Hand-over after the visit. The buyer builds small automation cells and sells them through dealers. They need a six-axis collaborative robot arm that stands on a table among people and tends machines, opens drawers and moves parts. It comes with a force sensor at the wrist and a two-finger gripper. They expect 1,500 arms a year.

What it must do:
- Carry 5 kg, sensor and gripper included, with 850 mm reach.
- Turn every axis ±360° at 180°/s and repeat a position within 0.1 mm.
- Grip parts up to 75 mm wide.
- Weigh under 22 kg with sensor, gripper and main cable, so that two people can place it easily.
- Work two shifts indoors, in air up to 40 °C, protected to IP54.
- Notice contact with a person and stop (ISO 10218-1, ISO/TS 15066).
- On loss of power from standstill, hold the loaded arm with no more than 40 mm drop at the gripper.
- Let a dealer exchange one joint on site with hand tools. No supply wiring may hang outside the arm.

What it must fit:
- Table: four M8 bolts and two 8 mm pins, all on a 132 mm circle.
- Tool face: ISO 9409-1-50-4-M6. The gripper needs 24 V, 1 A and RS-485 from an eight-pin M8 socket.
- Control cabinet, up to 5 m away: 48 V and an RS-485 bus. It gives 12 A continuously and 24 A for two seconds. A typical program should draw about 200 W.

The maker is a normal robot builder with turning, milling, grinding, sheet-metal work, welding, printing, and mechanical and electronic assembly. Its suppliers cover castings, forgings, mouldings, extrusions, springs, seals, heat treatment, coatings, circuit boards, gears and motors.

The designer's answer:

**Torque along the stretched arm**

I start with the worst pose: arm level, all 5 kg between the gripper's pads. With links of 425 and 392.25 mm, the pads can lie about 1.1 m from the shoulder axis. The payload alone asks 5 x 9.81 x 1.1 = 54 N m there. With the arm's own weight I estimate 118 N m at the shoulder, 55 at the elbow, 17 at wrist 1 and 14 at wrist 2. The base axis is upright and carries no gravity torque, but its bearing takes the tilting moment. Wrist 3 carries little.

The 0.1 mm target chooses the reducer. A planetary gear with 3 arcminutes of play would let the tool wander 0.00087 x 850 = 0.74 mm. I take strain wave gears with a built-in crossed roller bearing, which also carries the next link. With the flexspline held, they give 101 to 1. At 180°/s the motor turns at 30 x 101 = 3,030 rpm, and the frameless motors are rated for 3,200.

One joint size for all six axes is tempting. But the large gear and motor weigh 1.93 kg against 0.52 kg for the small pair. Three large sets in the wrists add 4.2 kg at 0.82 m, or 34 N m, and take the shoulder to 152 N m, past its gear's 150 N m peak. So I use two sizes, three of each:

| | Large | Small |
|---|---|---|
| Gear, rated / peak | 67 / 150 N m | 7.8 / 28 N m |
| Motor, rated | 1.4 N m | 0.25 N m |
| Motor torque to hold the worst load | 118 / 101 = 1.17 N m | 17 / 101 = 0.17 N m |

The motors' peaks times 101 exceed the gears' peaks, so the drives must limit current.

The links are tubes of 6063-T6, 86 x 3 and 75 x 2.5 mm. Strength hardly matters: 118 N m in the upper tube's plain section of 15,700 mm³ is 7.5 MPa. Stiffness decides. A 60 mm tube with the same wall would bend three times as far.

**A joint that comes off with a flat spanner**

Each joint is complete in itself: gear, motor, brake, encoders and drive board in one housing. Motors gathered in the base would need belts through every axis, and a dealer couldn't exchange one axis alone. A side port on each housing joins it to its neighbour.

An ordinary bolted flange would need screws reached from inside. I hang the flanges on keyholes instead. Ten M4 screws on a 102 mm circle, or eight M3 on 64, wait in the mating face. Their heads pass the eyes, the flange is twisted 9° or 11°, and a flat spanner tightens them through the gap. A dowel in a groove allows one position only, and an M3 screw from the side locks the twist. The screws are class 10.9. Stainless ones at 2.4 N m would clamp about 3,000 N each, and with a friction of 0.15 the large face would hold 10 x 3,000 x 0.15 x 0.051 = 230 N m. That is above the gear's peak, but the brake may slip only at 277 N m, and the lock screw would take the rest. Tightened to 3.5 N m, the M4 screws hold 230 x 3.5 / 2.4 = 335 N m. A stretched rubber ring then closes the gap; everywhere but on the upper tube it lies on a slit PTFE ring.

**A brake released by half a watt**

A usual spring-applied brake needs a coil strong enough to lift its full clamping spring, 320 N here. I leave the friction faces clamped for good. A steel star sits between two bronze discs keyed to the motor shaft, and a small pin rises between its spokes when power fails. Only the light star stops dead; the rotor slips to rest. At a friction of 0.2 the large clutch slips at 2 x 0.2 x 320 x 0.0148 = 1.9 N m, which is 190 N m at the joint. Even at 0.13 it holds 124 N m, and at 0.29 it slips at 277 N m, which the flange screws still hold. Both lie within a tenth of a limit, the estimated 118 N m and the gear's momentary 284, so the spread of friction and spring load has to be worked out before release. The small clutch gives 35 N m.

The pin's spring pushes with only 0.4 to 0.6 N, so a small solenoid on the board can hold it down. Four spokes limit free travel to 90° of motor turn, or 0.9° at the joint. With shoulder, elbow and wrist 1 all dropping that far, the gripper sinks up to 32 mm before the clutches slip. With that slip four spokes are too few for the 40 mm limit.

A button on the solenoid frees the brake by hand. Someone pinned can't wait for a cap to come off, so each cap has an 8 mm opening over the button, shut by a silicone plug. The plug is pulled out, and a 4 mm hexagon key pushes the button; the key is to come with the arm and hang beside it, but isn't in the model yet. Someone must hold the arm meanwhile, because a freed joint sinks.

**Wires through turning joints**

Outside wiring is ruled out, and ±360° doesn't need slip rings. A hollow axle on each output flange, with a bore of 14 or 8.5 mm, carries a 48 V pair and a bus pair through the motor shaft. Both pairs are tied on each side of the joint, so the twist spreads over a known length. The axle's rear end also carries a magnetic ring for the output's absolute angle; an optical disc on the motor shaft serves the motor. The power wires are AWG16 up to the elbow and thinner beyond it, behind a 4 A fuse. A last board in the tool flange makes the gripper's 24 V.

The large boards' half bridges are cooled through a soft pad and an aluminium block into the rear plate.

**Making the pieces**

There are 4,500 housings of each size a year, enough for die casting in A380 with 3 and 2.5 mm walls. That asks for draft, a parting scheme with slides, and 0.5 mm stock on the machined faces. Caps are moulded in PC-ABS, with a foam gasket stuck into each rim. The foot and the elbow bend are hollow with narrow mouths, and only 1,500 of each are needed. They are gravity cast in A356 round sand cores, with thick rings left for the threads.

Output flanges are turned from 6061 and hard anodised where the lip seals run. Rotor shafts are C45 with ground seats and a hardened seal land. Stars, friction discs, retainers and cover plates are flat, so they are laser-cut. The tubes are sawn extrusions, bonded over spigots with a cross dowel at each end.

**Putting it together**

Stator and shaft go into the housing first, then the rear plate with its bearing. The rear bearing locates the rotor, while the front one floats on a wave washer and lets the shaft grow with heat. Gear, seals and output flange follow from below; brake, board, encoders and cover plate from above. The arm is then built upward from the foot, with wires drawn through at each face. For service, the caps come off, the ties are cut, the wires are unplugged, and those that pass an axle lose their plugs. The rings and the lock screw come out of the way, the flange screws are loosened, and the flange is twisted back. The joint is calibrated again afterwards.

**Check against the note**

- Reach 850 mm: met. The last joint's centre reaches 425 + 392.25 + 94.65 = 912 mm from the shoulder axis.
- 5 kg: met for torque at rest, since every gear stays under its peak. The tilting load on the gears' bearings is to be tested. At full stretch the shoulder and the first two wrists carry 118, 17 and 14 N m against full-life ratings of 67, 7.8 and 7.8, so life in two-shift work stays open. It must be worked out from the buyer's moves and tested; a joint that falls short needs a larger gear.
- 180°/s: met by motor speed; to be tested under load.
- ±360°: missed at the elbow, where the folded wrist meets the upper arm, and at the shoulder, where the table is in the way. There are no stops, so software limits the travel. The buyer must say whether less travel will do on these two axes. The wires between the wrists twist 360 / 0.16 = 2,250° per metre at the ends, more than jacketed torsion cable is rated for. Those from wrist 3 to the tool flange have even less length, 0.144 m. At base, shoulder and elbow, 0.26, 0.212 and 0.58 m still mean 1,380°, 1,700° and 620° per metre. The life of all these wires is to be tested, and more free length between the ties has to be worked out.
- 0.1 mm: to be tested.
- 75 mm parts: met; the gripper opens 85 mm.
- Under 22 kg: met, 19.6 kg.
- IP54 and 40 °C air: to be tested.
- Contact: to be tested. It is judged from motor currents without torque sensors in the joints, so gear friction blurs light touches. At 180°/s and full stretch the gripper's pads would run at 3.14 x 1.1 = 3.5 m/s. So the controller caps the speed of arm and gripper among people at 250 mm/s until contact measurements to ISO/TS 15066 set the limit; cycles get longer. That the stop and this cap work as reliably as ISO 10218-1 asks isn't shown; their circuits have to be assessed.
- 40 mm drop: missed by the sum. After up to 32 mm of free travel, the shoulder's clutch slips 0.9° x 118 / (190 - 118) = 1.5°, another 28 mm, less what gear friction saves. At a friction of 0.13 the same sum gives 0.9° x 118 / (124 - 118) = 18°, so more spokes alone won't do. The star needs more spokes and the clutch a narrower spread of slip torque, and both have to be worked out; pin delay and slip are to be tested.
- Joint exchange: flat spanners of 7 and 5.5 mm and hexagon keys part the flanges. Fitting new plugs and calibrating on site still have to be worked out.
- No supply wiring outside: met for the joints, missed for the tools. The sensor's bought lead brings its 24 V from the cabinet, strapped on outside, and its slack won't allow two full turns of every axis. The gripper's short lead loops outside the tool flange. The sensor must be fed from the tool board through a second socket in the tool flange, and the board's 24 V supply and bus have to be sized for it. The buyer must say whether two short leads may then stay outside.
- Table and tool faces, socket: met, with four 8.5 mm and two 8 mm holes on 132 mm, four M6 on 50 mm, and eight pins with 24 V, 1 A and RS-485.
- Cabinet 5 m away: met, with 6 m of main cable.
- Power: lifting with the shoulder alone at full stretch and speed takes 118 x 3.14 = 371 W before losses, against 576 W available without end. With elbow and wrists lifting at full speed too, the arm would need more, so the cabinet must plan its moves within the limit. The 200 W average is to be tested.

The model that follows doesn't have the sensor's supply from the tool board, the longer wires through the joints, the star with more spokes, the clutch with a narrower spread or the key for the brake yet. All five hold up its release.

design.py (build123d, millimetres) builds the pieces and their assembly, and ends with product, the parts list, where each made piece names the folder of its shop programs. Its other words: bodies: what moves as one, the first standing still; joins: how the copies of a body hold; joints: a tree, each at 0 in the pose drawn; stops: copies that meet at the end of a range; loops: pins that close a linkage; couples: gears, screws, belts and cables; followers: pushed along until they touch; springs: their two ends; cables: drawn only; order: each copy with the way it comes from, and how far; show: about six seconds of the product at work; stands: false if it is held, hung or bolted down; mounted: what a wall, door or bench holds; yearly: how many are made in a year; spec: the ratings, loads, sizes and flows of such a product; drives: what moves each axis; tools: tool points with their payload; harnesses: wires and cables with their ends, holds and runs, cut to length. Part 1 of 3:

FILE: design.py
"""Six-axis collaborative arm, 5 kg, 850 mm, with a force sensor and a two-finger gripper.

A joint's pieces share one origin: z runs along the joint's axis toward the cap, x along the side port.
"""
from functools import cache
from math import asin, cos, degrees, radians, sin, tan

from build123d import *


# ---------------------------------------------------------------- axes and pose
SHOULDER_HEIGHT = 162.5
UPPER_ARM = 425
FOREARM = 392.25
WRIST_OFFSET = 109.15  # axis 5 beside axis 1
TOOL_REACH = 82.3  # axis 5 to the tool face
CABLE_HEADING, LEAN, ELBOW_ANGLE, WRIST_1, WRIST_2, WRIST_3 = 15, 22, 73, 4, -10, -90
JOINT_RANGE, JOINT_SPEED, RATIO = 360, 180, 101

# ---------------------------------------------------------------- shop sizes
STOCK = 0.5  # machining stock on die castings
DRAFT, CAST_FILLET = 1.5, 1
EDGE = 0.4  # lead-in chamfer
PRESS = 0.03  # interference on a ground diameter
GRIND = 0.1  # stock a side
BEARING_PRESS = 0.012  # ground k5 journals
PLAY = 0.04  # pilots and sliding seats
SNUG = 0.01  # H6 seats that centre the wave generator within 0.02 in its gear
BOND = 0.1  # seats bonded with epoxy, off the shaft
CLEAR = {2: 2.4, 3: 3.4, 4: 4.5, 5: 5.5, 6: 6.6}
PITCH = {2: 0.4, 3: 0.5, 4: 0.7, 5: 0.8, 6: 1}
CAP_HEAD = {2: (3.8, 1.5), 3: (5.5, 2.5), 4: (7, 3), 5: (8.5, 4), 6: (10, 5)}  # ISO 4762: head, key

# ---------------------------------------------------------------- common to both joint sizes
PLATE_T, PILOT_H, PLATE_ROOM = 6, 1.5, 0.3  # rear plate
# The rear bearing locates the rotor both ways: a retainer clamps its outer ring, and the clutch spring holds its inner ring on the shoulder with over twice the gear's thrust of 120 and 40 N
NIP, RETAINER_SCREWS = 0.2, 4  # the outer ring stands so far out of its pocket
LOWER_POST, UPPER_POST, POST_STUD, POST_AF = 12, 15, 6, 5.5
PLATE_STUD = PLATE_T - 1  # the lower posts' studs end inside the rear plate, clear of the housing under it
BOARD_T, COVER_T = 1.6, 1.5
PLATE_THREAD = 6.5  # tapped depth under the rear plate's screws
# The brake star slips between two keyed bronze discs under a wave spring. At a friction of 0.2 that takes 1.9 N m, 190 at the joint (small: 0.35 and 35)
# From 0.13 to 0.29 it holds the stretched, loaded arm (118 and 17 N m) and stays within the gears' momentary 284 and 54 N m
STAR_LIFT, STAR_T, FRICTION_T, CUT_PLAY = 4, 2.5, 1.5, 0.2  # the star above the rear plate; laser-cut bores and tabs
STAR_SPOKES, SPOKE_ROOT, SPOKE_TIP, SPOKE_SHORT = 4, 7, 3, 1.6  # tapered to spring under the blow, and short of the plunger's rod
KEYWAY, KEYWAY_DEPTH, HUB_SCREW = 4, 1.2, 5  # takes the discs' tabs and the encoder hub's set screw
PIN_D, PIN_PLAY, PIN_L, PIN_BORE, PIN_ROOF, BRAKE_STROKE = 8, 0.1, 8, 4.5, 1.2, 3
PIN_TOP = STAR_LIFT - 0.7  # pushed down, clear of the star
CUP_SEAT, CUP_D, CUP_TOP, CUP_FLOOR, CUP_VENT = 10, 12, STAR_LIFT - 0.5, 1 - PLATE_T, 2  # the pin's steel cup in the rear plate
CUP_SHORT = 0.2  # it seats on its shoulder alone, and ends inside the rear plate, clear of the housing under it
SPRING_D, SPRING_WIRE, SPRING_FREE, SPRING_COILS = 4.2, 0.25, 14.5, 8  # 0.36 N with the pin up, 0.6 N with it down
SPRING_FITTED = PIN_TOP - PIN_ROOF - CUP_FLOOR
SOLENOID_L, SOLENOID_W, SOLENOID_H, SOLENOID_FRAME, SOLENOID_POLE = 11, 12, 14, 1, 4
PLUNGER_D, PLUNGER_ROD, BUTTON_D, BUTTON_H = 4, 1.5, 5, 3.5
RELEASE_D, RELEASE_SPOT, RELEASE_SINK, RELEASE_WALL, RELEASE_HEAD = 8, 13, 1, 2.5, 2  # the cap's plugged opening over that button
SHIM_T, FORK_H, READER_H, DISC_T, DISC_LIFT = 3, 7.5, 3, 0.6, 7
BUSH_LEN, BUSH_WALL, BUSH_RIM, BUSH_BEAD, BUSH_GROOVE, BUSH_GRIP = 7, 1.2, 1, 0.15, 2, 0.1  # the bush in the axle's lower mouth
BUSH_STEM, TIE_W, TIE_LIP = 4, 3, 0.7  # the wire bush in the cover plate reaches into the axle; a cable tie goes round its neck
HEAD_W, HEAD_DEPTH, HEAD_SCREW = 25, 13, 9  # read heads, from the disc's edge
RING_PITCH, RING_RELIEF, RING_RELIEF_DEPTH = 0.5, 1, 0.35  # the output encoder's hub screws onto the axle: M17 x 0.5 and M11 x 0.5
RING_WALL, RING_LEDGE, RING_NOTCH, RING_NOTCH_DEPTH = 1.5, 0.8, 2, 1  # that hub, with two notches for a pin spanner
GASKET_T, GASKET_SQUEEZED, GASKET_W = 2, 1.35, 3.2  # self-adhesive closed-cell foam, which takes up the posts' stack of 0.3 each way
CAP_WALL, CAP_CROWN, BEAD_H, BEAD_OUT, CAP_POCKET = 2.2, 1, 4.5, 0.9, 6.4
CAP_GAP, REBATE_OUT = 0.45, 0.1  # the bead reaches down round the gasket, to just above the housing
CAP_RELIEF, CAP_RIB, CAP_LABEL = 0.5, (180, 6, 47), (152, 26, 37)  # on the small cap's back; direction, arc and top of each
LIP_OUT, LIP_H, LIP_FROM = 1.4, 3.5, -23  # its bead is stepped out behind this x
SLIDE_T, FLAT_RING_T, SLIT = 1, 1.2, 1.5
RIM_STEP, RING_STRETCH, RING_SQUEEZE = 0.8, 0.01, 0.1  # a step on each flange's rim centres its ring; flat rings of 50 Shore A are moulded small and wide
SEAL_GRIP, SEAL_LIP = 0.3, 0.25  # DIN 3760: rubber case over its bore, and lip into its shaft a side
GREASE_SPOT, GREASE_SINK, GREASE_BACK = 6, 0.4, 3.5  # M3 grease hole, behind each mating face
OUT_PILOT, PILOT_DEPTH, LOCK_HOLE = 6, 6.5, 3.1  # the screw that shuts it goes on into the flange's pilot, and locks the twist
GREASE_DUCT = 2  # from there to the gear's teeth
DOWEL, DOWEL_L, DOWEL_OUT, GUIDE_SLOT = 3, 6, 2, 3.1  # opposite, a dowel runs in the flange's guide groove: it goes on one way only
DOWEL_HOLE = DOWEL_L - DOWEL_OUT + 0.5


class Joint:
    """The sizes of one joint; each height follows from the one below it."""

    def __init__(self, **sizes):
        self.__dict__.update(sizes)
        self.end = -self.output + self.rim_t + self.gap  # the housing's open end
        self.seal_top = self.end + 1 + self.seal_w
        self.gear_face = -self.output + self.flange_t
        self.spline_top = self.gear_face + self.spline_w
        self.seat = self.gear_face + self.gear_len
        self.web_top = self.seat + self.web
        self.front_bearing = self.web_top - self.bearing_w
        self.front_seat = self.front_bearing - self.wave_h  # the front bearing floats on its wave washer
        self.stack = self.web_top + 1 + self.winding
        self.stack_top = self.stack + self.stack_len
        self.plate_top = self.sleeve_top + PLATE_T
        self.rear_bearing = self.sleeve_top - PILOT_H - NIP
        self.retainer = self.rear_bearing - self.retainer_t
        self.retainer_seat = self.retainer + self.retainer_screw_len
        self.star = self.plate_top + STAR_LIFT
        self.clutch = self.star + STAR_T + FRICTION_T  # the wave spring's seat
        self.clip = self.clutch + self.clutch_h + FRICTION_T
        self.hub = self.clip + self.clip_t + self.clip_edge
        self.hub_seat = self.journal - 2
        self.key_floor = self.journal / 2 - KEYWAY_DEPTH
        self.key_end = self.star - FRICTION_T - 0.5
        self.board = self.plate_top + LOWER_POST
        self.board_top = self.board + BOARD_T
        self.disc = self.board_top + DISC_LIFT
        self.shaft_top = self.disc + DISC_T + 0.5
        self.magnet = self.board_top + SHIM_T + FORK_H
        self.cover = self.board_top + UPPER_POST
        self.axle_top = self.magnet + READER_H
        self.axle_seat = -self.output - self.axle_boss
        self.axle_free = self.axle_d - 0.2
        self.ring_thread = self.axle_d - 1
        self.ring_seat = self.ring_thread + 2 * RING_WALL
        self.seal_floor = self.gear_face - self.inner_seal_w - 0.3
        self.neck = self.cover + COVER_T + BUSH_RIM
        self.cap_seat = self.cover + COVER_T + self.top_post
        self.ring_r = self.port_d / 2 - FLAT_RING_T  # under the flat ring
        self.step_r = self.ring_r - SLIDE_T


# The sizes inside the housings follow the gears, motors and bearings that they carry
LARGE = Joint(
    name="Large", body_d=119, port_d=116, port=70.5, output=65.2, top=68, blend=13, wall=3, rim_z=46, rim_slope=12, cap_edge=12,
    rim_t=2.7, gap=4, flange_t=9.2, flange_hub=90, flange_recess=64, pilot=92,
    screw=4, port_screws=10, bolt_circle=102, port_screw_len=12, port_thread=9.5, keyhole=8.6, twist=9, hexagon=7, hexagon_h=2.8, washer=8, washer_t=0.8,
    boss=8, boss_h=8, port_floor=29, window=(52, -10, 41), ribs=range(60, 301, 30),
    seal_d=112, seal_w=6, gear_size=25, gear_d=110, gear_len=34, spline_d=85, spline_w=12, flex_t=3.3, teeth_d=63.5,
    gear_screws=12, gear_screw_len=30, out_screws=16, out_circle=77, out_screw_len=12,
    web=4, sleeve_top=11, plate_d=106, plate_circle=96, plate_screws=(60, 120, 240, 300), flat=45,
    stator_d=85, stack_len=13, winding=5.5, stator_rim=2.2, gap_d=63, rotor_bore=32, lead_y=-18,
    bearing="6805", journal=25, bearing_d=37, bearing_w=7, inner_ring=28.8, wave_n=60, wave_h=1.6, wave_free=2.8, wave_t=0.5, shaft_end=24, shaft_bore=20,
    retainer_d=52, retainer_t=3, retainer_circle=45, retainer_screw=3, retainer_screw_len=12,
    land=22, inner_seal_d=28, inner_seal_w=4, lock_screw=16,
    friction_d=34, clutch_n=320, clutch_h=2.2, clutch_free=4, clip_t=1.2, clip_groove=23.9, clip_edge=1.7, clip_w=3, clip_lug=4.4, clip_hole=2,
    axle_d=18, axle_bore=14, axle_press=0.06, axle_boss=5, bush_d=16, bush_web=12, bush_bore=8, hub_d=34, disc_circle=29, disc_d=56, magnet_d=46,
    brake_r=35.5, brake_angle=146, spoke_fillet=6, head_angle=180, post_circle=99, posts=(45, 135, 225, 315), top_post=12, board_d=106,
    rated=67, peak=150)
SMALL = Joint(
    name="Small", body_d=77, port_d=75, port=46, output=48.65, top=55.5, blend=9, wall=2.5, rim_z=24, rim_slope=21, cap_edge=9,
    rim_t=2.5, gap=3.75, flange_t=7.65, flange_hub=55, flange_recess=34, pilot=56,
    screw=3, port_screws=8, bolt_circle=64, port_screw_len=8, port_thread=6, keyhole=6.8, twist=11, hexagon=5.5, hexagon_h=2, washer=6, washer_t=0.5,
    boss=6.5, boss_h=6.5, port_floor=22, window=(34, -8, 23), ribs=(),
    seal_d=72, seal_w=4, gear_size=14, gear_d=70, gear_len=23.5, spline_d=50, spline_w=7, flex_t=2.4, teeth_d=35.6,
    gear_screws=8, gear_screw_len=22, out_screws=8, out_circle=44, out_screw_len=10,
    web=3, sleeve_top=5, plate_d=68, plate_circle=59, plate_screws=(45, 168, 270), flat=27.5,
    stator_d=50, stack_len=8, winding=4, stator_rim=1.6, gap_d=35, rotor_bore=26, lead_y=-10,
    bearing="6803", journal=17, bearing_d=26, bearing_w=5, inner_ring=19.9, wave_n=35, wave_h=1.4, wave_free=2.4, wave_t=0.3, shaft_end=16, shaft_bore=13,
    retainer_d=36, retainer_t=2, retainer_circle=31, retainer_screw=2, retainer_screw_len=10,
    land=15, inner_seal_d=21, inner_seal_w=3, lock_screw=12,
    friction_d=24, clutch_n=85, clutch_h=1.5, clutch_free=2.7, clip_t=1, clip_groove=16.2, clip_edge=1.2, clip_w=2.3, clip_lug=3.8, clip_hole=1.7,
    axle_d=12, axle_bore=8.5, axle_press=0.04, axle_boss=3, bush_d=12, bush_web=9, bush_bore=6, hub_d=25, disc_circle=20.5, disc_d=32, magnet_d=22,
    brake_r=24, brake_angle=210, spoke_fillet=1.5, head_angle=120, post_circle=60, posts=(60, 180, 300), top_post=8, board_d=68,
    rated=7.8, peak=28)
AIR_GAP, MAGNET_OVER = 0.6, 2  # motors: the magnets stand out of the stack at each end
AXLE_COLLAR, AXLE_COLLAR_W = 1, 2.5  # stops the axle in the output flange

# Under the large board's three half bridges a block and a soft pad lead their heat into the rear plate
BRIDGE_Y, BRIDGE_PITCH = -37.5, 16
SINK_Y, SINK_L, SINK_W, SINK_H, SINK_SEAT, SINK_BORE, SINK_PAD_T = -42.5, 38, 12, 10, 5, 6, 2.5
SINK_SCREWS = [(side * BRIDGE_PITCH / 2, -44) for side in (-1, 1)]  # between the half bridges, outside the plate's pilot

# Sockets on the drive boards: x, y, turn. Every latch faces outward, where a finger reaches it
LARGE.sockets = {"motor": (37, -19, 270), "port power": (38, -3.5, 90), "port bus": (41.5, 22, 90), "axle power": (37, 11.5, 90), "axle bus": (31, 24, 90), "fused power": (10, 44.5, 0),
                 "disc": (-44, 19, 0), "ring": (-44, -19, 0)}
SMALL.sockets = {"motor": (22.5, -12, 270), "port power": (22.5, 0.5, 270), "port bus": (22.5, 11, 90), "axle power": (-9.5, -24, 160), "axle bus": (3.5, -26, 0), "fused power": (4.5, -20, 0),
                 "disc": (5.5, 26, 80), "ring": (-25, 8.5, 160)}
# Free lengths of the wires, from each socket to the motor, the read head or the first tie
LARGE.lengths = {"motor": 70, "disc": 38, "ring": 35, "port power": 57, "port bus": 50, "axle power": 54, "axle bus": 70, "fused power": 60}
SMALL.lengths = {"motor": 65, "disc": 39, "ring": 36, "port power": 34, "port bus": 22, "axle power": 38, "axle bus": 45, "fused power": 39}
# Where the pairs from the port are tied: level on the arms of the large cover plate, upright on a post of the small joint
LARGE.ties = {"power": (27.5, -29.8, 49.4), "bus": (27.5, 30.7, 48.5)}
SMALL.ties = {"power": (19, 23.5, 36), "bus": (16, 22, 32)}
TOOL_PINS = ["AI2_A", "AI3_B", "DI1", "DI0", "+24V", "DO1", "DO0", "GND"]  # M8 socket, pins 1 to 8; the analogue inputs double as an RS-485 pair
TOOL_SOCKETS = {"power": (-18.5, -3.8, 90), "bus": (-18.5, 4.4, 90), "tool": (9.5, 0, 90)}

# ---------------------------------------------------------------- base, tubes, bend, tool flange
BASE_D, BASE_LIP, BASE_NECK, BASE_BLEND = 149, 9, 14, 80
BASE_WALL, BASE_FLOOR = 5, 5
EARTH_PLACE, EARTH_SCREW, EARTH_LUG = (-14, -26), 4, 0.8  # the earth core's ring terminal
CLIP_X, CLIP_D, CLIP_W, CLIP_T, CLIP_REACH, CLIP_WASHER = -5, 4, 10, 1.2, 10, 0.8  # the P-clip that holds the base joint's wires on the floor
FLOOR_SCREWS = [EARTH_PLACE, (CLIP_X, CLIP_REACH)]
BASE_H = SHOULDER_HEIGHT - LARGE.output
BASE_CIRCLE, BASE_HOLE, BASE_POCKET, BASE_SEAT, BASE_DOWEL, BASE_DOWEL_DEPTH = 132, 8.5, 14, 10, 8, 5
GLAND, GLAND_PITCH, GLAND_THREAD, GLAND_Z, GLAND_FACE, GLAND_SPOT, MAIN_CABLE = 16, 1.5, 8, 16, 68, 26, 10
UPPER_TUBE, UPPER_WALL, FORE_TUBE, FORE_WALL = 86, 3, 75, 2.5
UPPER_GAP, UPPER_COLLAR, UPPER_FLANGE, FORE_FLANGE = 6.5, 3, 20, 10
SPIGOT, SPIGOT_WALL, LEDGE, TUBE_SEAT = 22, 3, 0.7, 0.5  # bonded into the tubes
CROSS_PIN = SPIGOT / 2  # a flush dowel clocks and keeps each spigot; it is pressed in while the epoxy is wet
LARGE.pin_side, SMALL.pin_side = 1, -1
FORE_STEP = LARGE.port + LARGE.output - WRIST_OFFSET + SMALL.port + SMALL.output
BEND_RISE = FORE_STEP - LARGE.output  # the bend's face above the forearm's centre line
BEND_RUN, BEND_WALL, BEND_RING, BEND_STOCK = 66, 4, 13, 2.2
UPPER_LENGTH = UPPER_ARM - 2 * (LARGE.port + UPPER_FLANGE)
FORE_LENGTH = FOREARM - BEND_RUN - SMALL.port - FORE_FLANGE
TOOL_H = TOOL_REACH - SMALL.output
TOOL_SPIGOT, TOOL_STEP, TOOL_RECESS, TOOL_CIRCLE, TOOL_SCREW, TOOL_THREAD, TOOL_DOWEL = 63, 6.5, 31.5, 50, 6, 9.5, 6  # ISO 9409-1-50-4-M6
TOOL_SEAM, TOOL_SEAM_W, TOOL_SOCKET_Z, TOOL_SOCKET, TOOL_SPOT, TOOL_SPOT_X, TOOL_PLUG = 8, 0.5, 15, 8, 12, 36, 8
TOOL_POCKET, TOOL_BOARD_D, TOOL_BOARD_FLAT, TOOL_SPACER = 19.5, 52, 14, 2.5
TOOL_BOARD_SCREWS = [(0, 21.5), (0, -21.5)]
TOOL_TIE_X, TOOL_TIE_PITCH, TOOL_TIE_HOLE = -6, 7, 2.8  # holes for two cable ties

# ---------------------------------------------------------------- bought sensor, gripper and straps
SENSOR_TURN, SENSOR_H, COUPLING_H, HAND_D, HAND_SCREWS = -90, 35, 10, 75, [(x, y) for x in (-12, 12) for y in (-29, 29)]
KNUCKLE_PIVOT, LINK_PIVOT, LINK_LENGTH = (30.6, 55), (13.2, 61), 57.5
KNUCKLE_END = (17.7, -26.3)  # along and across the line from its pivot to the fingertip
FINGER_ANGLE, FINGER_OPEN, FINGER_SHUT, WORM_RATIO = 92, 49.5, 95.5, 48
HAND_CABLE, STRAP_W, STRAP_T = 5.2, 11, 1.2
STRAP_PLACES = (172, 300)  # along the forearm
PLUG_PLACE, PLUG_D, PLUG_NUT, PLUG_L = 230, 14.5, 14, 28  # between them, the M12 pair where the sensor's pigtail meets its lead

LOW = (Align.CENTER, Align.CENTER, Align.MIN)
HIGH = (Align.CENTER, Align.CENTER, Align.MAX)


# ================================================================ helpers
def polar(r, angle):
    return r * cos(radians(angle)), r * sin(radians(angle))


def spaced(count):
    """Angles of an even pattern that straddles the x axis."""
    return [(k + 0.5) * 360 / count for k in range(count)]


def on_circle(d, angles):
    return [polar(d / 2, a) for a in angles]


def rz(angle):
    return Rot(0, 0, angle)


def lean(height, angle=DRAFT):
    return abs(height) * tan(radians(angle))


def chamfered(corners):
    """A closed outline of (r, z); a third number breaks that corner by so much."""
    points = []
    for before, here, after in zip(corners[-1:] + corners, corners, corners[1:] + corners[:1]):
        if len(here) == 2:
            points.append(here)
            continue
        for other in (before, after):
            p = Vector(here[:2]) + (Vector(other[:2]) - Vector(here[:2])).normalized() * here[2]
            points.append((p.X, p.Y))
    return points


def section(corners, plane=Plane.XZ):
    """The sketch of a closed outline; on Plane.XZ it is half a section to revolve."""
    with BuildSketch(plane) as sketch:
        with BuildLine():
            Polyline(*chamfered(corners), close=True)
        make_face()
    return sketch.sketch


def ring(bore, outside, z0, z1, edge=0):
    """Half a section of a ring, or of a disc if it has no bore."""
    outer, inner = ((edge,) if edge else ()), ((edge,) if edge and bore else ())
    return [(bore / 2, z0, *inner), (outside / 2, z0, *outer), (outside / 2, z1, *outer), (bore / 2, z1, *inner)]


def turned(corners):
    with BuildPart() as piece:
        revolve(section(corners), Axis.Z)
    return piece.part


def rim_plane(j):
    """The slanted plane where housing and cap meet."""
    return Plane(origin=(0, 0, j.rim_z), x_dir=(cos(radians(j.rim_slope)), 0, sin(radians(j.rim_slope))), z_dir=(-sin(radians(j.rim_slope)), 0, cos(radians(j.rim_slope))))


def port_face(j):
    return Pos(j.port, 0, 0) * Rot(0, 90, 0)


def grease_place(j):
    """The grease screw's seat, from a mating face whose z points out of the piece."""
    return Pos(GREASE_SINK - j.port_d / 2, 0, -GREASE_BACK) * Rot(0, -90, 0)


def grease_hole(j):
    through = (j.pilot - j.port_d) / 2 - 1
    return turned([(0, through), (1.5, through), (1.5, 0), (GREASE_SPOT / 2, 0), (GREASE_SPOT / 2, 5), (0, 5)])


def radial(side, r, z):
    """A place on a round face at x = side * r, whose own z points outward."""
    return Pos(side * r, 0, z) * Rot(0, side * 90, 0)


def dowel_hole(j):
    """For the guide dowel, in a mating face whose z points out of the piece."""
    with BuildPart() as hole:
        with Locations((j.bolt_circle / 2, 0)):
            Cylinder(DOWEL / 2, DOWEL_HOLE, align=HIGH)
    return hole.part


def head_place(j):
    """The read heads' origin, on the encoder disc's edge."""
    return rz(j.head_angle) * Pos(j.disc_d / 2, 0, 0)


def head_screws(j):
    return [tuple((head_place(j) * Pos(HEAD_SCREW, y, 0)).position)[:2] for y in (-HEAD_SCREW, HEAD_SCREW)]


def drill_depth(d, thread):
    """Depth of the tap drill's full diameter under a blind thread."""
    return thread + 2 * PITCH[d]


@cache
def tapped_hole(d, thread):
    """A blind thread from z = 0 down, with the tap drill's run-out and its 140 degree point."""
    r, deep = (d - PITCH[d]) / 2, drill_depth(d, thread)
    return turned([(0, 0), (d / 2, 0), (d / 2, -thread), (r, -thread), (r, -deep), (0, -deep - lean(r, 20))])


def keyholes(j, z):
    """The tracks that hang a flange on its neighbour's screws: heads pass the eyes, then it is twisted."""
    with BuildSketch(Plane.XY.offset(z)) as tracks:
        for angle in spaced(j.port_screws):
            with BuildLine(mode=Mode.PRIVATE):
                track = CenterArc((0, 0), j.bolt_circle / 2, angle, j.twist)
            SlotArc(track, CLEAR[j.screw])
            with Locations(polar(j.bolt_circle / 2, angle + j.twist)):
                Circle(j.keyhole / 2)
        with BuildLine(mode=Mode.PRIVATE):
            guide = CenterArc((0, 0), j.bolt_circle / 2, 0, j.twist)
        SlotArc(guide, GUIDE_SLOT)
    return tracks.sketch


def rim_corners(j, r, face):
    """Pilot and keyhole rim of a flange, with the step that centres the ring over its screws."""
    pilot, step = (j.pilot - PLAY) / 2, face + j.rim_t - RIM_STEP
    return [(pilot, face - OUT_PILOT, EDGE), (pilot, face), (r, face, EDGE), (r, step), (j.step_r, step), (j.step_r, face + j.rim_t), (j.flange_hub / 2, face + j.rim_t)]


# ================================================================ housings
@cache
def housing_skin(j):
    """The outside of a housing as cast: barrel and side port, blended, with the slanted rim."""
    with BuildPart() as skin:
        Cylinder(j.body_d / 2, 2 * j.body_d, rotation=(0, 0, 180))
        with BuildSketch(Plane(Rot(0, 90, 0))):
            Circle(j.port_d / 2)
        extrude(amount=j.body_d)
        fillet(skin.edges().filter_by(GeomType.BSPLINE), j.blend)
        split(bisect_by=rim_plane(j), keep=Keep.BOTTOM)
        split(bisect_by=Plane.XY.offset(j.end - STOCK), keep=Keep.TOP)
        split(bisect_by=Plane.YZ.offset(j.port + STOCK), keep=Keep.BOTTOM)
    return skin.part


def lip_bore(j):
    """The opening in a bearing's shoulder, which touches the outer ring only."""
    return j.bearing_d - 3


@cache
def gear_room(j):
    """The cast pocket for seal and gear, round the front bearing's hub."""
    seal, gear, hub, lip = j.seal_d / 2 - STOCK, j.gear_d / 2 - 0.3, j.bearing_d / 2 + j.wall, lip_bore(j) / 2 - STOCK
    hub_end, floor = j.front_seat - j.wall, j.seat - STOCK
    return turned([(0, j.end - 2), (seal + 0.15, j.end - 2), (seal - 0.1, j.seal_top - STOCK), (gear, j.seal_top - STOCK), (gear - lean(floor - j.seal_top, 1.2), floor),
                   (hub + 0.3, floor), (hub, hub_end), (lip + 0.2, hub_end), (lip, j.front_seat + STOCK), (0, j.front_seat + STOCK)])


@cache
def motor_room(j):
    """The cast room under the cap: motor sleeve, screw bosses, ribs and the notch for the motor's leads."""
    bearing, stator, sleeve, inside = j.bearing_d / 2 - STOCK, j.stator_d / 2 - 0.3, j.stator_d / 2 + j.wall, j.body_d / 2 - j.wall
    coil, rim, high = (j.stator_d - j.stator_rim) / 2, j.sleeve_top + STOCK, j.port_d / 2 + 4
    with BuildPart() as room:
        revolve(section([(0, j.front_seat + STOCK), (bearing - 0.1, j.front_seat + STOCK), (bearing + 0.15, j.web_top), (coil - 0.1, j.web_top), (coil + 0.1, j.stack + STOCK),
                         (stator - lean(rim - j.stack, 1.2), j.stack + STOCK), (stator, rim), (sleeve, rim), (sleeve + lean(rim - j.web_top), j.web_top),
                         (inside - lean(high - j.web_top, 0.9), j.web_top), (inside, high), (0, high)]), Axis.Z)
        fillet([e for e in room.edges().filter_by(GeomType.CIRCLE) if abs(e.arc_center.Z - j.web_top) < 0.01 and e.radius > j.bearing_d / 2], CAST_FILLET)
        with BuildSketch(Plane.XY.offset(j.seat)):  # bridges that take the gear's screws
            with PolarLocations((sleeve + inside) / 2, j.gear_screws, spaced(j.gear_screws)[0]):
                Rectangle(inside - sleeve + 2, j.boss)
        extrude(amount=j.boss_h, taper=3, mode=Mode.SUBTRACT)
        with BuildSketch(Plane.XY.offset(j.seat)):  # bridges that take the rear plate's screws
            with Locations([rz(angle) * Pos((sleeve + inside) / 2, 0) for angle in j.plate_screws]):
                Rectangle(inside - sleeve + 2.6, 6.5 + 2 * lean(rim - j.seat))
        extrude(amount=rim - j.seat, taper=DRAFT, mode=Mode.SUBTRACT)
        for angle in j.ribs:
            with BuildSketch(Plane.XY.offset(j.seat).rotated((0, 0, angle))):
                with Locations((inside - 1.1, 0)):
                    Rectangle(5.6, 3.4)
            extrude(amount=j.rim_z + polar(inside, angle)[0] * tan(radians(j.rim_slope)) - 5 - j.seat, taper=0.8, mode=Mode.SUBTRACT)
        with BuildSketch(Plane.XY.offset(j.stack_top)):
            with Locations((j.stator_d / 2 - 3, j.lead_y)):
                Rectangle(14, 10)
        extrude(amount=rim + 1 - j.stack_top, taper=-3)
    return room.part


@cache
def port_room(j):
    """The cast pocket of the side port, between the ribs for screws and grease hole, with the window for the wires."""
    mouth, depth, r = Plane(port_face(j)).offset(2), j.port + 2 - j.port_floor, j.port_d / 2 - j.wall
    width, low, high = j.window
    with BuildPart() as room:
        with Locations(mouth):
            Cone(r - lean(depth, 1.2), r, depth, align=HIGH)
        Cylinder(j.body_d / 2 - 0.4, 2 * j.body_d, rotation=(0, 0, 180), mode=Mode.SUBTRACT)
        with BuildSketch(mouth.offset(-depth - 1)):
            with Locations([rz(angle) * Pos(j.pilot / 2 - STOCK + j.boss * 1.25, 0) for angle in (*spaced(j.port_screws), 0, 180)]):
                SlotOverall(2.5 * j.boss + 2 * lean(depth, 1), j.boss + 2 * lean(depth, 1))
        extrude(amount=depth + 2, taper=1, mode=Mode.SUBTRACT)
        with BuildSketch(Plane.YZ.offset(j.stator_d / 2 + j.wall + 1.5)):
            with Locations((0, (low + high) / 2)):
                RectangleRounded(width, high - low, 5)
        extrude(amount=(j.body_d - j.stator_d) / 2, taper=-2)
    return room.part


@cache
def housing_casting(j):
    with BuildPart() as casting:
        add(housing_skin(j))
        for room in (gear_room, motor_room, port_room):
            add(room(j), mode=Mode.SUBTRACT)
    return casting.part


def seat_bore(j):
    """Inner edge of the machined face that the gear sits on."""
    return j.bearing_d + 2 * j.wall + 3


def housing(j):
    with BuildPart() as part:
        add(housing_casting(j))
        split(bisect_by=Plane.XY.offset(j.end), keep=Keep.TOP)
        split(bisect_by=Plane.YZ.offset(j.port), keep=Keep.BOTTOM)
        revolve(section([(seat_bore(j) / 2, j.end), (j.seal_d / 2 + EDGE, j.end), (j.seal_d / 2, j.end + EDGE), (j.seal_d / 2, j.seal_top), (j.gear_d / 2, j.seal_top),
                         (j.gear_d / 2, j.seat), (seat_bore(j) / 2, j.seat)]), Axis.Z, mode=Mode.SUBTRACT)  # seal and gear
        face, seat = j.plate_d / 2 + PLATE_ROOM, (j.bearing_d + SNUG) / 2
        revolve(section([(0, j.end), (lip_bore(j) / 2, j.end), (lip_bore(j) / 2, j.front_seat), (seat, j.front_seat), (seat, j.web_top - EDGE),
                         (j.bearing_d / 2 + 2 * EDGE, j.web_top + EDGE), (j.bearing_d / 2 + 2 * EDGE, j.stack), (j.stator_d / 2, j.stack), (j.stator_d / 2, j.sleeve_top, EDGE),
                         (face, j.sleeve_top), (face, j.top), (0, j.top)]), Axis.Z, mode=Mode.SUBTRACT)  # bearing, stator and rear plate
        with Locations([(x, y, j.seat) for x, y in on_circle(j.bolt_circle, spaced(j.gear_screws))]):
            Cylinder(j.screw / 2, j.boss_h, align=LOW, mode=Mode.SUBTRACT)
        with Locations([(x, y, j.sleeve_top) for x, y in on_circle(j.plate_circle, j.plate_screws)]):
            add(tapped_hole(3, PLATE_THREAD), mode=Mode.SUBTRACT)
        with Locations(port_face(j)):
            Cylinder(j.pilot / 2, PILOT_DEPTH, align=HIGH, mode=Mode.SUBTRACT)
            with Locations(on_circle(j.bolt_circle, spaced(j.port_screws))):
                add(tapped_hole(j.screw, j.port_thread), mode=Mode.SUBTRACT)
            add(dowel_hole(j), mode=Mode.SUBTRACT)
            with Locations(grease_place(j)):
                add(grease_hole(j), mode=Mode.SUBTRACT)
    return part.part


# ================================================================ caps
def cap_foot(j):
    """A height below the rim's lowest point."""
    return j.rim_z - lean(j.body_d / 2, j.rim_slope) - 3


def release_place(j):
    """The plug's seat in the cap, over the brake's button."""
    return (*polar(j.brake_r, j.brake_angle), j.top - RELEASE_SINK)


def cap_dome(j, inset):
    """Half a section of the cap, up to the crown."""
    r, low, top = j.body_d / 2 - inset, cap_foot(j), j.top - inset
    shoulder = (r - lean(top - low), top - CAP_CROWN)
    with BuildSketch(Plane.XZ) as dome:
        with BuildLine():
            Polyline((0, top), (0, low), (r, low), shoulder)
            TangentArc((0, top), shoulder, tangent=(1, 0))
        make_face()
        fillet(dome.vertices().sort_by_distance((*shoulder, 0))[0], j.cap_edge - inset)
    return dome.sketch


def cap_bead(j, out, height):
    with BuildPart() as bead:
        for rise, r in ((0, j.body_d / 2 + out), (height, j.body_d / 2 + out - 0.25)):
            with BuildSketch(Plane(Pos(0, 0, rise) * rim_plane(j).location)):
                Ellipse(r / cos(radians(j.rim_slope)), r)
        loft(ruled=True)
    return bead.part


@cache
def cap_outside(j):
    rim = rim_plane(j).offset(CAP_GAP)
    with BuildPart() as outside:
        revolve(cap_dome(j, 0), Axis.Z)
        add(cap_bead(j, BEAD_OUT, BEAD_H))
        if j is SMALL:  # a lip to lift it by, a rib up to the rear screw, and a label pad beside that
            add(cap_bead(j, LIP_OUT, LIP_H).split(Plane.YZ.offset(LIP_FROM), Keep.BOTTOM))
            r, low = j.body_d / 2 + CAP_RELIEF, cap_foot(j)
            for angle, arc, top in (CAP_RIB, CAP_LABEL):
                strip = [(r - CAP_WALL, low), (r, low), (r - lean(top - low), top), (r - CAP_WALL - lean(top - low), top)]
                revolve(section(strip, Plane.XZ.rotated((0, 0, angle - arc / 2))), Axis.Z, arc)
        split(bisect_by=rim, keep=Keep.TOP)
        with Locations([(x, y, j.cap_seat + CAP_WALL) for x, y in on_circle(j.post_circle, j.posts)]):
            Cone(CAP_POCKET / 2, CAP_POCKET / 2 + lean(10), 10, align=LOW, mode=Mode.SUBTRACT)
            Cylinder(CLEAR[3] / 2, CAP_WALL, align=HIGH, mode=Mode.SUBTRACT)
        with Locations(release_place(j)):
            Cylinder(RELEASE_SPOT / 2, 5, align=LOW, mode=Mode.SUBTRACT)
            Cylinder(RELEASE_D / 2, 10, align=HIGH, mode=Mode.SUBTRACT)
    return outside.part


@cache
def cap_room(j):
    with BuildPart() as room:
        revolve(cap_dome(j, CAP_WALL), Axis.Z)
        add(cap_bead(j, REBATE_OUT, GASKET_SQUEEZED / cos(radians(j.rim_slope))))  # rebate for the gasket
        for angle in j.posts:  # screw bosses, joined to the wall
            with BuildSketch(Plane.XY.offset(j.cap_seat).rotated((0, 0, angle))):
                SlotCenterPoint((j.post_circle / 2 + 6, 0), (j.post_circle / 2, 0), CAP_POCKET + 3)
            extrude(amount=12, taper=-DRAFT, mode=Mode.SUBTRACT)
        with Locations(release_place(j)):  # a flat pad under the release plug
            Cylinder(RELEASE_SPOT / 2, 2 * RELEASE_WALL, mode=Mode.SUBTRACT)
    return room.part


def cap(j):
    with BuildPart() as part:
        add(cap_outside(j))
        add(cap_room(j), mode=Mode.SUBTRACT)
    return part.part


def gasket_axes(j, inset):
    r = j.body_d / 2 - 0.2 - inset
    return r / cos(radians(j.rim_slope)), r


def gasket(j):
    with BuildPart() as part:
        with BuildSketch():
            Ellipse(*gasket_axes(j, 0))
            Ellipse(*gasket_axes(j, GASKET_W), mode=Mode.SUBTRACT)
        extrude(amount=GASKET_T)
    return part.part


# ================================================================ elbow bend
# Sections from the elbow's face to the tube: the throat's (x, z) and the back's (x, z)
BEND_ROWS = [((58, BEND_RISE + BEND_STOCK), (-58, BEND_RISE + BEND_STOCK)), ((58, 52.5), (-57.3, 40)), ((58, 47), (-50, 13)), ((58.6, 42.5), (-30, -16)),
             ((60.3, 39.2), (3, -34.5)), ((63.5, 37.7), (37, -38)), ((BEND_RUN + 2, FORE_TUBE / 2), (BEND_RUN + 1, -FORE_TUBE / 2))]
BEND_SPIGOT = FORE_TUBE - 2 * (FORE_WALL - TUBE_SEAT) - BOND
BEND_BORE = 62
BEND_TAPER = 16  # that bore widens at 45 degrees until it runs into the screw ring, so the throat is solid


def bend_sections(inset):
    faces = []
    for throat, back in BEND_ROWS:
        a, b = Vector(throat[0], 0, throat[1]), Vector(back[0], 0, back[1])
        with BuildSketch(Plane((a + b) / 2, x_dir=a - b, z_dir=(a - b).cross(Vector(0, 1, 0)))) as cut:
            Circle((a - b).length / 2 - inset)
        faces.append(cut.sketch.face())
    return faces


@cache
def bend_skin():
    with BuildPart() as skin:
        loft(bend_sections(0))
        with BuildSketch(Plane.YZ.offset(BEND_RUN)):
            Circle(BEND_SPIGOT / 2 + BEND_STOCK)
        extrude(amount=SPIGOT + BEND_STOCK)
    return skin.part


def bend_prints():
    with BuildPart() as prints:
        with Locations((0, 0, BEND_RISE)):
            Cylinder(LARGE.pilot / 2 - BEND_STOCK, 25, align=LOW)
        with Locations(Plane.YZ.offset(BEND_RUN)):
            Cylinder(BEND_BORE / 2, SPIGOT + 25, align=LOW, rotation=(0, 0, 90))
    return prints.part


@cache
def bend_core():
    """The sand core with its two prints; it leaves a ring for the ten threads."""
    with BuildPart() as core:
        loft(bend_sections(BEND_WALL))
        bore = LARGE.pilot / 2 - BEND_STOCK
        revolve(section([(bore, BEND_RISE + 5), (bore, BEND_RISE - BEND_RING, 3), (LARGE.port_d / 2, BEND_RISE - BEND_RING - 3), (LARGE.port_d / 2, BEND_RISE + 5)]), Axis.Z, mode=Mode.SUBTRACT)
        neck = BEND_RUN - 4
        revolve(section([(BEND_RUN + 5, BEND_BORE / 2), (neck, BEND_BORE / 2), (neck - BEND_TAPER, BEND_BORE / 2 + BEND_TAPER), (neck - BEND_TAPER, LARGE.port_d / 2),
                         (BEND_RUN + 5, LARGE.port_d / 2)]), Axis.X, mode=Mode.SUBTRACT)
        add(bend_prints())
    return core.part


def make_elbow_bend():
    tip = BEND_RUN + SPIGOT
    with BuildPart() as bend:
        add(bend_skin())
        add(bend_core(), mode=Mode.SUBTRACT)
        split(bisect_by=Plane.XY.offset(BEND_RISE), keep=Keep.BOTTOM)
        revolve(section([(BEND_RUN, FORE_TUBE / 2 + 2), (BEND_RUN, BEND_SPIGOT / 2), (tip, BEND_SPIGOT / 2, EDGE), (tip, 20), (tip + 5, 20), (tip + 5, FORE_TUBE / 2 + 2)]), Axis.X, mode=Mode.SUBTRACT)
        with Locations((0, 0, BEND_RISE)):
            Cylinder(LARGE.pilot / 2, PILOT_DEPTH, align=HIGH, mode=Mode.SUBTRACT)
            with Locations(on_circle(LARGE.bolt_circle, spaced(LARGE.port_screws))):
                add(tapped_hole(LARGE.screw, LARGE.port_thread), mode=Mode.SUBTRACT)
            add(dowel_hole(LARGE), mode=Mode.SUBTRACT)
            with Locations(grease_place(LARGE)):
                add(grease_hole(LARGE), mode=Mode.SUBTRACT)
        with Locations((BEND_RUN + CROSS_PIN, 0, 0)):
            Cylinder(DOWEL / 2, FORE_TUBE / 2, align=HIGH, mode=Mode.SUBTRACT)
    return bend.part


# ================================================================ base, tubes and tool flange
def bolt_pockets(width, z):
    """Flutes for the user's four M8 table bolts, which run out at the top."""
    with BuildPart() as pockets:
        with BuildSketch(Plane.XY.offset(z)):
            with PolarLocations(BASE_CIRCLE / 2 + BASE_POCKET / 2, 4, spaced(4)[0]):
                SlotCenterToCenter(BASE_POCKET, width)
        extrude(amount=BASE_H, taper=-1)
    return pockets.part


@cache
def base_skin():
    """The flared foot as cast, with stock on both faces."""
    foot, top, low, high = BASE_D / 2, LARGE.port_d / 2, -BEND_STOCK, BASE_H + BEND_STOCK
    lip, neck = (foot - lean(BASE_LIP - low), BASE_LIP), (top + lean(BASE_NECK + BEND_STOCK), BASE_H - BASE_NECK)
    with BuildPart() as skin:
        with BuildSketch(Plane.XZ) as half:
            with BuildLine():
                Polyline((0, low), (foot, low), lip, neck, (top, high), (0, high), close=True)
            make_face()
            for corner, radius in ((lip, BASE_LIP), (neck, BASE_BLEND)):
                fillet(half.vertices().sort_by_distance((*corner, 0))[0], radius)
        revolve(axis=Axis.Z)
        add(bolt_pockets(BASE_POCKET, BASE_SEAT), mode=Mode.SUBTRACT)
    return skin.part


def base_print():
    return turned(ring(0, LARGE.pilot - 2 * BEND_STOCK, BASE_H, BASE_H + 30))


@cache
def base_core():
    """The sand core with its print; it leaves a ring for the ten threads, and pads for the gland and the dowels"""
    bore, neck, foot = LARGE.pilot / 2 - BEND_STOCK, LARGE.port_d / 2 - BASE_WALL + 1, BASE_D / 2 - BASE_WALL
    with BuildPart() as core:
        revolve(section([(0, BASE_FLOOR), (foot, BASE_FLOOR, 3), (neck, BASE_H - BEND_RING - 3), (bore, BASE_H - BEND_RING, 3), (bore, BASE_H), (0, BASE_H)]), Axis.Z)
        add(bolt_pockets(BASE_POCKET + 2 * BASE_WALL, 0), mode=Mode.SUBTRACT)
        with Locations(Pos(GLAND_FACE, 0, GLAND_Z) * Rot(0, 90, 0)):
            Cylinder(GLAND_SPOT / 2 + 1, 2 * GLAND_THREAD, mode=Mode.SUBTRACT)
        with Locations(on_circle(BASE_CIRCLE, spaced(2))):
            Cylinder(BASE_DOWEL, BASE_DOWEL_DEPTH + BASE_WALL, align=LOW, mode=Mode.SUBTRACT)
        add(base_print())
    return core.part


def make_base_foot():
    with BuildPart() as base:
        add(base_skin())
        add(base_core(), mode=Mode.SUBTRACT)
        split(bisect_by=Plane.XY, keep=Keep.TOP)
        split(bisect_by=Plane.XY.offset(BASE_H), keep=Keep.BOTTOM)
        underside, *_, joint_face = base.faces().filter_by(Plane.XY).sort_by(Axis.Z)
        chamfer(underside.outer_wire().edges() + joint_face.outer_wire().edges(), EDGE)
        with Locations([(x, y, BASE_SEAT) for x, y in on_circle(BASE_CIRCLE, spaced(4))]):
            Hole(BASE_HOLE / 2, BASE_SEAT)
        with Locations(on_circle(BASE_CIRCLE, spaced(2))):
            Cylinder(BASE_DOWEL / 2, BASE_DOWEL_DEPTH, align=LOW, mode=Mode.SUBTRACT)
        with Locations((0, 0, BASE_H)):
            CounterSinkHole(LARGE.pilot / 2, LARGE.pilot / 2 + EDGE, PILOT_DEPTH, 90)
            with Locations(on_circle(LARGE.bolt_circle, spaced(LARGE.port_screws))):
                add(tapped_hole(LARGE.screw, LARGE.port_thread), mode=Mode.SUBTRACT)
            add(dowel_hole(LARGE), mode=Mode.SUBTRACT)
            with Locations(grease_place(LARGE)):
                add(grease_hole(LARGE), mode=Mode.SUBTRACT)
        with Locations(Pos(GLAND_FACE, 0, GLAND_Z) * Rot(0, 90, 0)):  # M16 x 1.5 cable gland
            Cylinder(GLAND_SPOT / 2, GLAND, align=LOW, mode=Mode.SUBTRACT)
            Cylinder(GLAND / 2, GLAND, align=HIGH, mode=Mode.SUBTRACT)
        with Locations([(x, y, BASE_FLOOR) for x, y in FLOOR_SCREWS]):
            Hole(EARTH_SCREW / 2, BASE_FLOOR)
    return base.part


def tube_sizes(j):
    """The tube on this size of flange: outside, wall, spanner gap, and the flange's length up to the tube."""
    return (UPPER_TUBE, UPPER_WALL, UPPER_GAP, UPPER_FLANGE) if j is LARGE else (FORE_TUBE, FORE_WALL, j.gap, FORE_FLANGE)


def tube_flange_section(j):
    """A tube's end: pilot, keyhole rim, spanner gap with a ledge on each side for its ring, collar, and the bonded spigot."""
    tube, wall, gap, length = tube_sizes(j)
    r, neck, spigot, back = j.port_d / 2, j.flange_hub / 2, (tube - BOND) / 2 - wall + TUBE_SEAT, j.rim_t + gap
    bore = tube / 2 - wall - SPIGOT_WALL
    collar = [(r, back + UPPER_COLLAR), (tube / 2 + 3, length - 3), (tube / 2, length)] if j is LARGE else [(r, length)]
    inside = [(bore, -OUT_PILOT, 1)] if j is LARGE else [(bore, length + 1), (neck - 4, length + 1, 1), (neck - 4, -OUT_PILOT, 1)]
    return [*rim_corners(j, r if j is LARGE else r - SLIDE_T, 0), (neck, back - LEDGE), (j.step_r, back - LEDGE), (j.step_r, back), (r, back), *collar,
            (spigot, length), (spigot, length + SPIGOT, EDGE), (bore, length + SPIGOT, EDGE), *inside]


def tube_flange(j):
    with BuildPart() as flange:
        revolve(section(tube_flange_section(j)), Axis.Z)
        extrude(keyholes(j, 0), j.rim_t, mode=Mode.SUBTRACT)
        for side, z, d in ((-1, -GREASE_BACK, LOCK_HOLE), (j.pin_side, tube_sizes(j)[-1] + CROSS_PIN, DOWEL)):
            with Locations(radial(side, 0, z)):
                Cylinder(d / 2, j.port_d / 2, align=LOW, mode=Mode.SUBTRACT)
    return flange.part


def tube_section(outside, wall, length):
    """Both ends are bored for the spigots"""
    r, bore, deep = outside / 2, outside / 2 - wall, SPIGOT + 1
    seat = bore + TUBE_SEAT
    return [(seat, 0, EDGE), (r, 0), (r, length), (seat, length, EDGE), (seat, length - deep), (bore, length - deep), (bore, deep), (seat, deep)]


def cross_pins(j, length):
    return [radial(j.pin_side, tube_sizes(j)[0] / 2, z) for z in (CROSS_PIN, length - CROSS_PIN)]


def arm_tube(j, length):
    outside, wall, *_ = tube_sizes(j)
    with BuildPart() as tube:
        revolve(section(tube_section(outside, wall, length)), Axis.Z)
        with Locations(cross_pins(j, length)):
            Cylinder(DOWEL / 2, 2 * wall, mode=Mode.SUBTRACT)
    return tube.part


def make_upper_tube():
    return arm_tube(LARGE, UPPER_LENGTH)


def make_forearm_tube():
    return arm_tube(SMALL, FORE_LENGTH)


def tool_flange_section():
    r, step, seam = SMALL.port_d / 2, TOOL_H - TOOL_STEP, TOOL_SEAM + TOOL_SEAM_W
    return [(0, TOOL_POCKET), (SMALL.pilot / 2, TOOL_POCKET), (SMALL.pilot / 2, 0, EDGE), (r, 0, EDGE), (r, TOOL_SEAM), (r - 0.3, TOOL_SEAM), (r - 0.3, seam), (r, seam), (r, step, 1.5),
            (TOOL_SPIGOT / 2, step), (TOOL_SPIGOT / 2, TOOL_H, 1), (TOOL_RECESS / 2, TOOL_H, EDGE), (TOOL_RECESS / 2, step), (0, step)]


def make_tool_flange():
    with BuildPart() as flange:
        revolve(section(tool_flange_section()), Axis.Z)
        with Locations([(x, y, TOOL_H) for x, y in on_circle(TOOL_CIRCLE, spaced(4))]):
            add(tapped_hole(TOOL_SCREW, TOOL_THREAD), mode=Mode.SUBTRACT)
        with Locations([Pos(x, y) * Rot(180, 0, 0) for x, y in on_circle(SMALL.bolt_circle, spaced(SMALL.port_screws))]):
            add(tapped_hole(SMALL.screw, SMALL.port_thread), mode=Mode.SUBTRACT)
        with Locations((TOOL_CIRCLE / 2, 0, TOOL_H)):
            Hole(TOOL_DOWEL / 2, TOOL_STEP)
        with Locations([(x, y, TOOL_H) for x, y in on_circle(TOOL_CIRCLE, (0, *spaced(4)))]):
            Cone(1, TOOL_SCREW / 2 + EDGE, TOOL_SCREW / 2 + EDGE - 1, align=HIGH, mode=Mode.SUBTRACT)
        with Locations([Pos(x, y, TOOL_POCKET) * Rot(180, 0, 0) for x, y in TOOL_BOARD_SCREWS]):
            add(tapped_hole(3, PLATE_THREAD), mode=Mode.SUBTRACT)
        with Locations(Pos(TOOL_SPOT_X, 0, TOOL_SOCKET_Z) * Rot(0, 90, 0)):  # M8 x 1 for the tool socket
            Cylinder(TOOL_SPOT / 2, 5, align=LOW, mode=Mode.SUBTRACT)
            Cylinder(TOOL_SOCKET / 2, 10, align=HIGH, mode=Mode.SUBTRACT)
        with Locations(Rot(0, 180, 0)):
            add(dowel_hole(SMALL), mode=Mode.SUBTRACT)
            with Locations(grease_place(SMALL)):
                add(grease_hole(SMALL), mode=Mode.SUBTRACT)
        Hole(TOOL_PLUG / 2)
    return flange.part


def flat_ring(j, seat, gap):
    over = round(RING_SQUEEZE * gap / (1 - RING_SQUEEZE) / 2, 2)
    return turned(ring(round(2 * seat * (1 - RING_STRETCH), 1), j.port_d - 0.2, -over, gap + over))


def slide_ring_section(j):
    """Its skirt shows as a white band round the flange's rim; z = 0 is the rim's back."""
    r, skirt, top = j.port_d / 2, 0.1 - j.rim_t, j.gap - 0.1
    return [(r - SLIDE_T + 0.1, skirt), (r, skirt), (r, 0), (j.ring_r, 0), (j.ring_r, top), (j.step_r, top), (j.step_r, -RIM_STEP), (r - SLIDE_T + 0.1, -RIM_STEP)]


def slide_ring(j):
    """Slit, so that it springs over the flange once the screws are tight."""
    with BuildPart() as band:
        revolve(section(slide_ring_section(j)), Axis.Z)
        with Locations((j.ring_r, 0, 0)):
            Box(4 * SLIDE_T, SLIT, 3 * j.gap, mode=Mode.SUBTRACT)
    return band.part

# ================================================================ made pieces inside a joint
def output_flange_section(j):
    """The outer lip seal runs on its hub; the pocket in its middle takes the rotor shaft's seal"""
    face, skirt, spline, pocket = -j.output, j.seal_top + 1, (j.spline_d + PLAY) / 2, j.inner_seal_d / 2
    return [(j.flange_recess / 2, face - OUT_PILOT, EDGE), *rim_corners(j, j.port_d / 2 - SLIDE_T, face), (j.flange_hub / 2, skirt, 0.8), (spline, skirt, EDGE), (spline, j.gear_face),
            (pocket, j.gear_face, EDGE), (pocket, j.seal_floor), (j.axle_d / 2, j.seal_floor, 0.3), (j.axle_d / 2, j.axle_seat, EDGE), (j.flange_recess / 2, j.axle_seat)]


def lock_depth(j):
    """Of the hole in an output flange's pilot, 0.5 beyond the lock screw's tip."""
    return j.lock_screw + GREASE_SINK - (j.port_d - j.pilot) / 2 + 0.5


def output_screw_seat(j):
    return -j.output + j.screw - 1


def grease_duct(j):
    """Mouth on the pilot, and the way from there to the gear's teeth."""
    mouth = Vector(-j.pilot / 2, 0, -j.output - GREASE_BACK)
    return mouth, Vector(GREASE_DUCT - j.teeth_d / 2, 0, j.gear_face) - mouth


def output_flange(j):
    with BuildPart() as flange:
        revolve(section(output_flange_section(j)), Axis.Z)
        extrude(keyholes(j, -j.output), j.rim_t, mode=Mode.SUBTRACT)
        with Locations([(x, y, output_screw_seat(j)) for x, y in on_circle(j.out_circle, spaced(j.out_screws))]):
            Hole(CLEAR[j.screw] / 2)
            Cylinder(CAP_HEAD[j.screw][0] / 2 + 0.5, OUT_PILOT + j.screw, align=HIGH, mode=Mode.SUBTRACT)
        mouth, run = grease_duct(j)
        with Locations(Plane(mouth + run / 2, z_dir=run)):
            Cylinder(GREASE_DUCT / 2, run.length + 2 * GREASE_DUCT, mode=Mode.SUBTRACT)
        with Locations(radial(-1, j.pilot / 2, mouth.Z)):
            Hole(LOCK_HOLE / 2, lock_depth(j))
    return flange.part


def axle_section(j):
    """Carries the wires and the output encoder's ring back through the joint. It is pressed in up to its collar, and the ring's hub screws against a shoulder; both seats are turned in one chucking"""
    seat, free, thread, bore = (j.axle_d + j.axle_press) / 2, (j.axle_free - PLAY) / 2, j.ring_thread / 2, j.axle_bore / 2
    low, collar, relief = j.axle_seat - AXLE_COLLAR, j.axle_d / 2 + AXLE_COLLAR_W, thread - RING_RELIEF_DEPTH
    groove = low + BUSH_LEN + 0.2
    return [(bore, low, 0.3), (collar, low, 0.3), (collar, j.axle_seat), (seat, j.axle_seat), (seat, j.seal_floor - 0.5), (free, j.seal_floor), (free, j.magnet),
            (relief, j.magnet), (relief, j.magnet + RING_RELIEF), (thread, j.magnet + RING_RELIEF), (thread, j.axle_top, RING_RELIEF_DEPTH), (bore, j.axle_top, 0.3),
            (bore, groove), (bore + BUSH_BEAD, groove), (bore + BUSH_BEAD, groove - BUSH_GROOVE), (bore, groove - BUSH_GROOVE)]


def ring_hub_section(j, stock=0):
    """The encoder ring is bonded to it on the bench. Its plain bore centres it on the axle; unscrewed, it frees disc, board, brake and output flange"""
    pilot, thread, seat, ledge, low = j.axle_free / 2, j.ring_thread / 2 - stock, (j.ring_seat - PLAY) / 2, j.ring_seat / 2 + RING_LEDGE, j.shaft_top + 0.6
    return [(pilot, low, 0.2), (ledge, low, 0.2), (ledge, j.magnet), (seat, j.magnet), (seat, j.axle_top), (thread, j.axle_top), (thread, j.magnet), (pilot, j.magnet)]


def ring_hub(j):
    with BuildPart() as hub:
        revolve(section(ring_hub_section(j)), Axis.Z)
        with Locations((0, 0, j.axle_top)):
            Box(j.magnet_d, RING_NOTCH, RING_NOTCH_DEPTH, align=HIGH, mode=Mode.SUBTRACT)
    return hub.part


def rotor_shaft_section(j, stock=0):
    """Ground seats for seal, wave generator, bearings and encoder hub; turned seats for rotor, brake and circlip"""
    land, seat, journal = j.land / 2 + stock, (j.shaft_end + PRESS) / 2 + stock, (j.journal + BEARING_PRESS) / 2 + stock
    free, shoulder, rotor, brake, end = j.journal / 2 - 0.1, j.inner_ring / 2 - 0.1, (j.rotor_bore - BOND) / 2, (j.journal - PLAY) / 2, (j.hub_seat - PLAY) / 2 + stock
    low, cam, high, stop = j.seal_floor + 0.5, j.gear_face + 0.8, j.shaft_top, j.stack - MAGNET_OVER
    rear, groove, wall = j.rear_bearing + j.bearing_w, j.clip - 0.1, j.clip + j.clip_t
    return [(j.shaft_bore / 2, low, 0.2), (land, low, EDGE + stock), (land, cam), (seat, cam, 0.2 + stock), (seat, j.spline_top), (free, j.spline_top), (free, j.front_bearing - 1),
            (journal, j.front_bearing - 0.5), (journal, j.web_top), (shoulder, j.web_top), (shoulder, j.web_top + 1), (rotor + 1.5, j.web_top + 1, EDGE), (rotor + 1.5, stop), (rotor, stop),
            (rotor, j.stack_top + MAGNET_OVER, EDGE), (shoulder, j.stack_top + MAGNET_OVER), (shoulder, j.rear_bearing), (journal, j.rear_bearing), (journal, rear), (brake, rear + 1),
            (brake, groove), (j.clip_groove / 2, groove), (j.clip_groove / 2, wall), (brake, wall), (brake, j.hub, 0.3), (end, j.hub), (end, high, 0.3), (j.shaft_bore / 2, high, 0.2)]


def rotor_shaft(j):
    with BuildPart() as shaft:
        revolve(section(rotor_shaft_section(j)), Axis.Z)
        with BuildSketch(Plane.YZ.offset(-j.key_floor)):
            SlotCenterPoint((0, j.disc), (0, j.key_end), KEYWAY)
        extrude(amount=-2 * KEYWAY_DEPTH, mode=Mode.SUBTRACT)
    return shaft.part


def rear_plate_section(j):
    """Centred in the stator's bore; its pocket takes the rear bearing, and its boss the retainer's screws"""
    pilot, boss, pocket, floor = (j.stator_d - SNUG) / 2, j.retainer_d / 2 - PLATE_ROOM, (j.bearing_d + SNUG) / 2, j.rear_bearing + j.bearing_w
    return [(pocket, j.sleeve_top - PILOT_H, EDGE), (pilot, j.sleeve_top - PILOT_H, EDGE), (pilot, j.sleeve_top), (j.plate_d / 2, j.sleeve_top, EDGE), (j.plate_d / 2, j.plate_top, EDGE),
            (boss, j.plate_top), (boss, j.retainer_seat), (lip_bore(j) / 2, j.retainer_seat, 0.2), (lip_bore(j) / 2, floor), (pocket, floor)]


def post_places(j):
    return on_circle(j.post_circle, j.posts)


def retainer_screws(j):
    return on_circle(j.retainer_circle, spaced(RETAINER_SCREWS))


def plate_threads(j):
    return post_places(j) + head_screws(j) + (SINK_SCREWS if j is LARGE else [])


def rear_plate(j):
    with BuildPart() as plate:
        revolve(section(rear_plate_section(j)), Axis.Z)
        split(bisect_by=Plane.YZ.offset(j.flat), keep=Keep.BOTTOM)  # the wires pass here
        with Locations(on_circle(j.plate_circle, j.plate_screws)):
            Hole(CLEAR[3] / 2)
        with Locations(retainer_screws(j)):
            Hole(CLEAR[j.retainer_screw] / 2)
        with Locations(plate_threads(j)):
            Hole(1.5)
        with Locations(polar(j.brake_r, j.brake_angle)):
            Hole(CUP_SEAT / 2)
    return plate.part


def retainer_outline(j):
    """It bears on the rear bearing's outer ring only"""
    with BuildSketch() as retainer:
        Circle(j.retainer_d / 2)
        Circle(lip_bore(j) / 2, mode=Mode.SUBTRACT)
    return retainer.sketch


def bearing_retainer(j):
    with BuildPart() as retainer:
        extrude(retainer_outline(j), j.retainer_t)
        with Locations(retainer_screws(j)):
            Hole(j.retainer_screw / 2)
    return retainer.part


def make_heat_block():
    with BuildPart() as block:
        with Locations((0, SINK_Y)):
            Box(SINK_L, SINK_W, SINK_H, align=LOW)
        with Locations([(x, y, SINK_H) for x, y in SINK_SCREWS]):
            CounterBoreHole(CLEAR[3] / 2, SINK_BORE / 2, SINK_H - SINK_SEAT)
    return block.part


def make_thermal_pad():
    with BuildPart() as pad:
        with Locations((0, SINK_Y)):
            Box(SINK_L, SINK_W, SINK_PAD_T, align=LOW)
    return pad.part


def brake_collar_section(j):
    """Stands on the rear bearing and backs the lower friction disc"""
    low, high, neck, flange = j.rear_bearing + j.bearing_w, j.star - FRICTION_T, j.inner_ring / 2 - 0.1, lip_bore(j) / 2 - 0.5
    bore = (j.journal + BEARING_PRESS + PLAY) / 2
    return [(bore, low, 0.3), (neck, low), (neck, high - 2), (flange, high - 2), (flange, high), (bore, high)]


def friction_outline(j):
    """A ring with a tab for the shaft's keyway"""
    with BuildSketch() as disc:
        Circle(j.friction_d / 2)
        Circle((j.journal + CUT_PLAY) / 2, mode=Mode.SUBTRACT)
        with Locations((-j.key_floor - CUT_PLAY, 0)):
            Rectangle(2 * KEYWAY_DEPTH, KEYWAY - CUT_PLAY, align=(Align.MAX, Align.CENTER))
    return disc.sketch


def friction_disc(j):
    with BuildPart() as disc:
        extrude(friction_outline(j), FRICTION_T)
    return disc.part
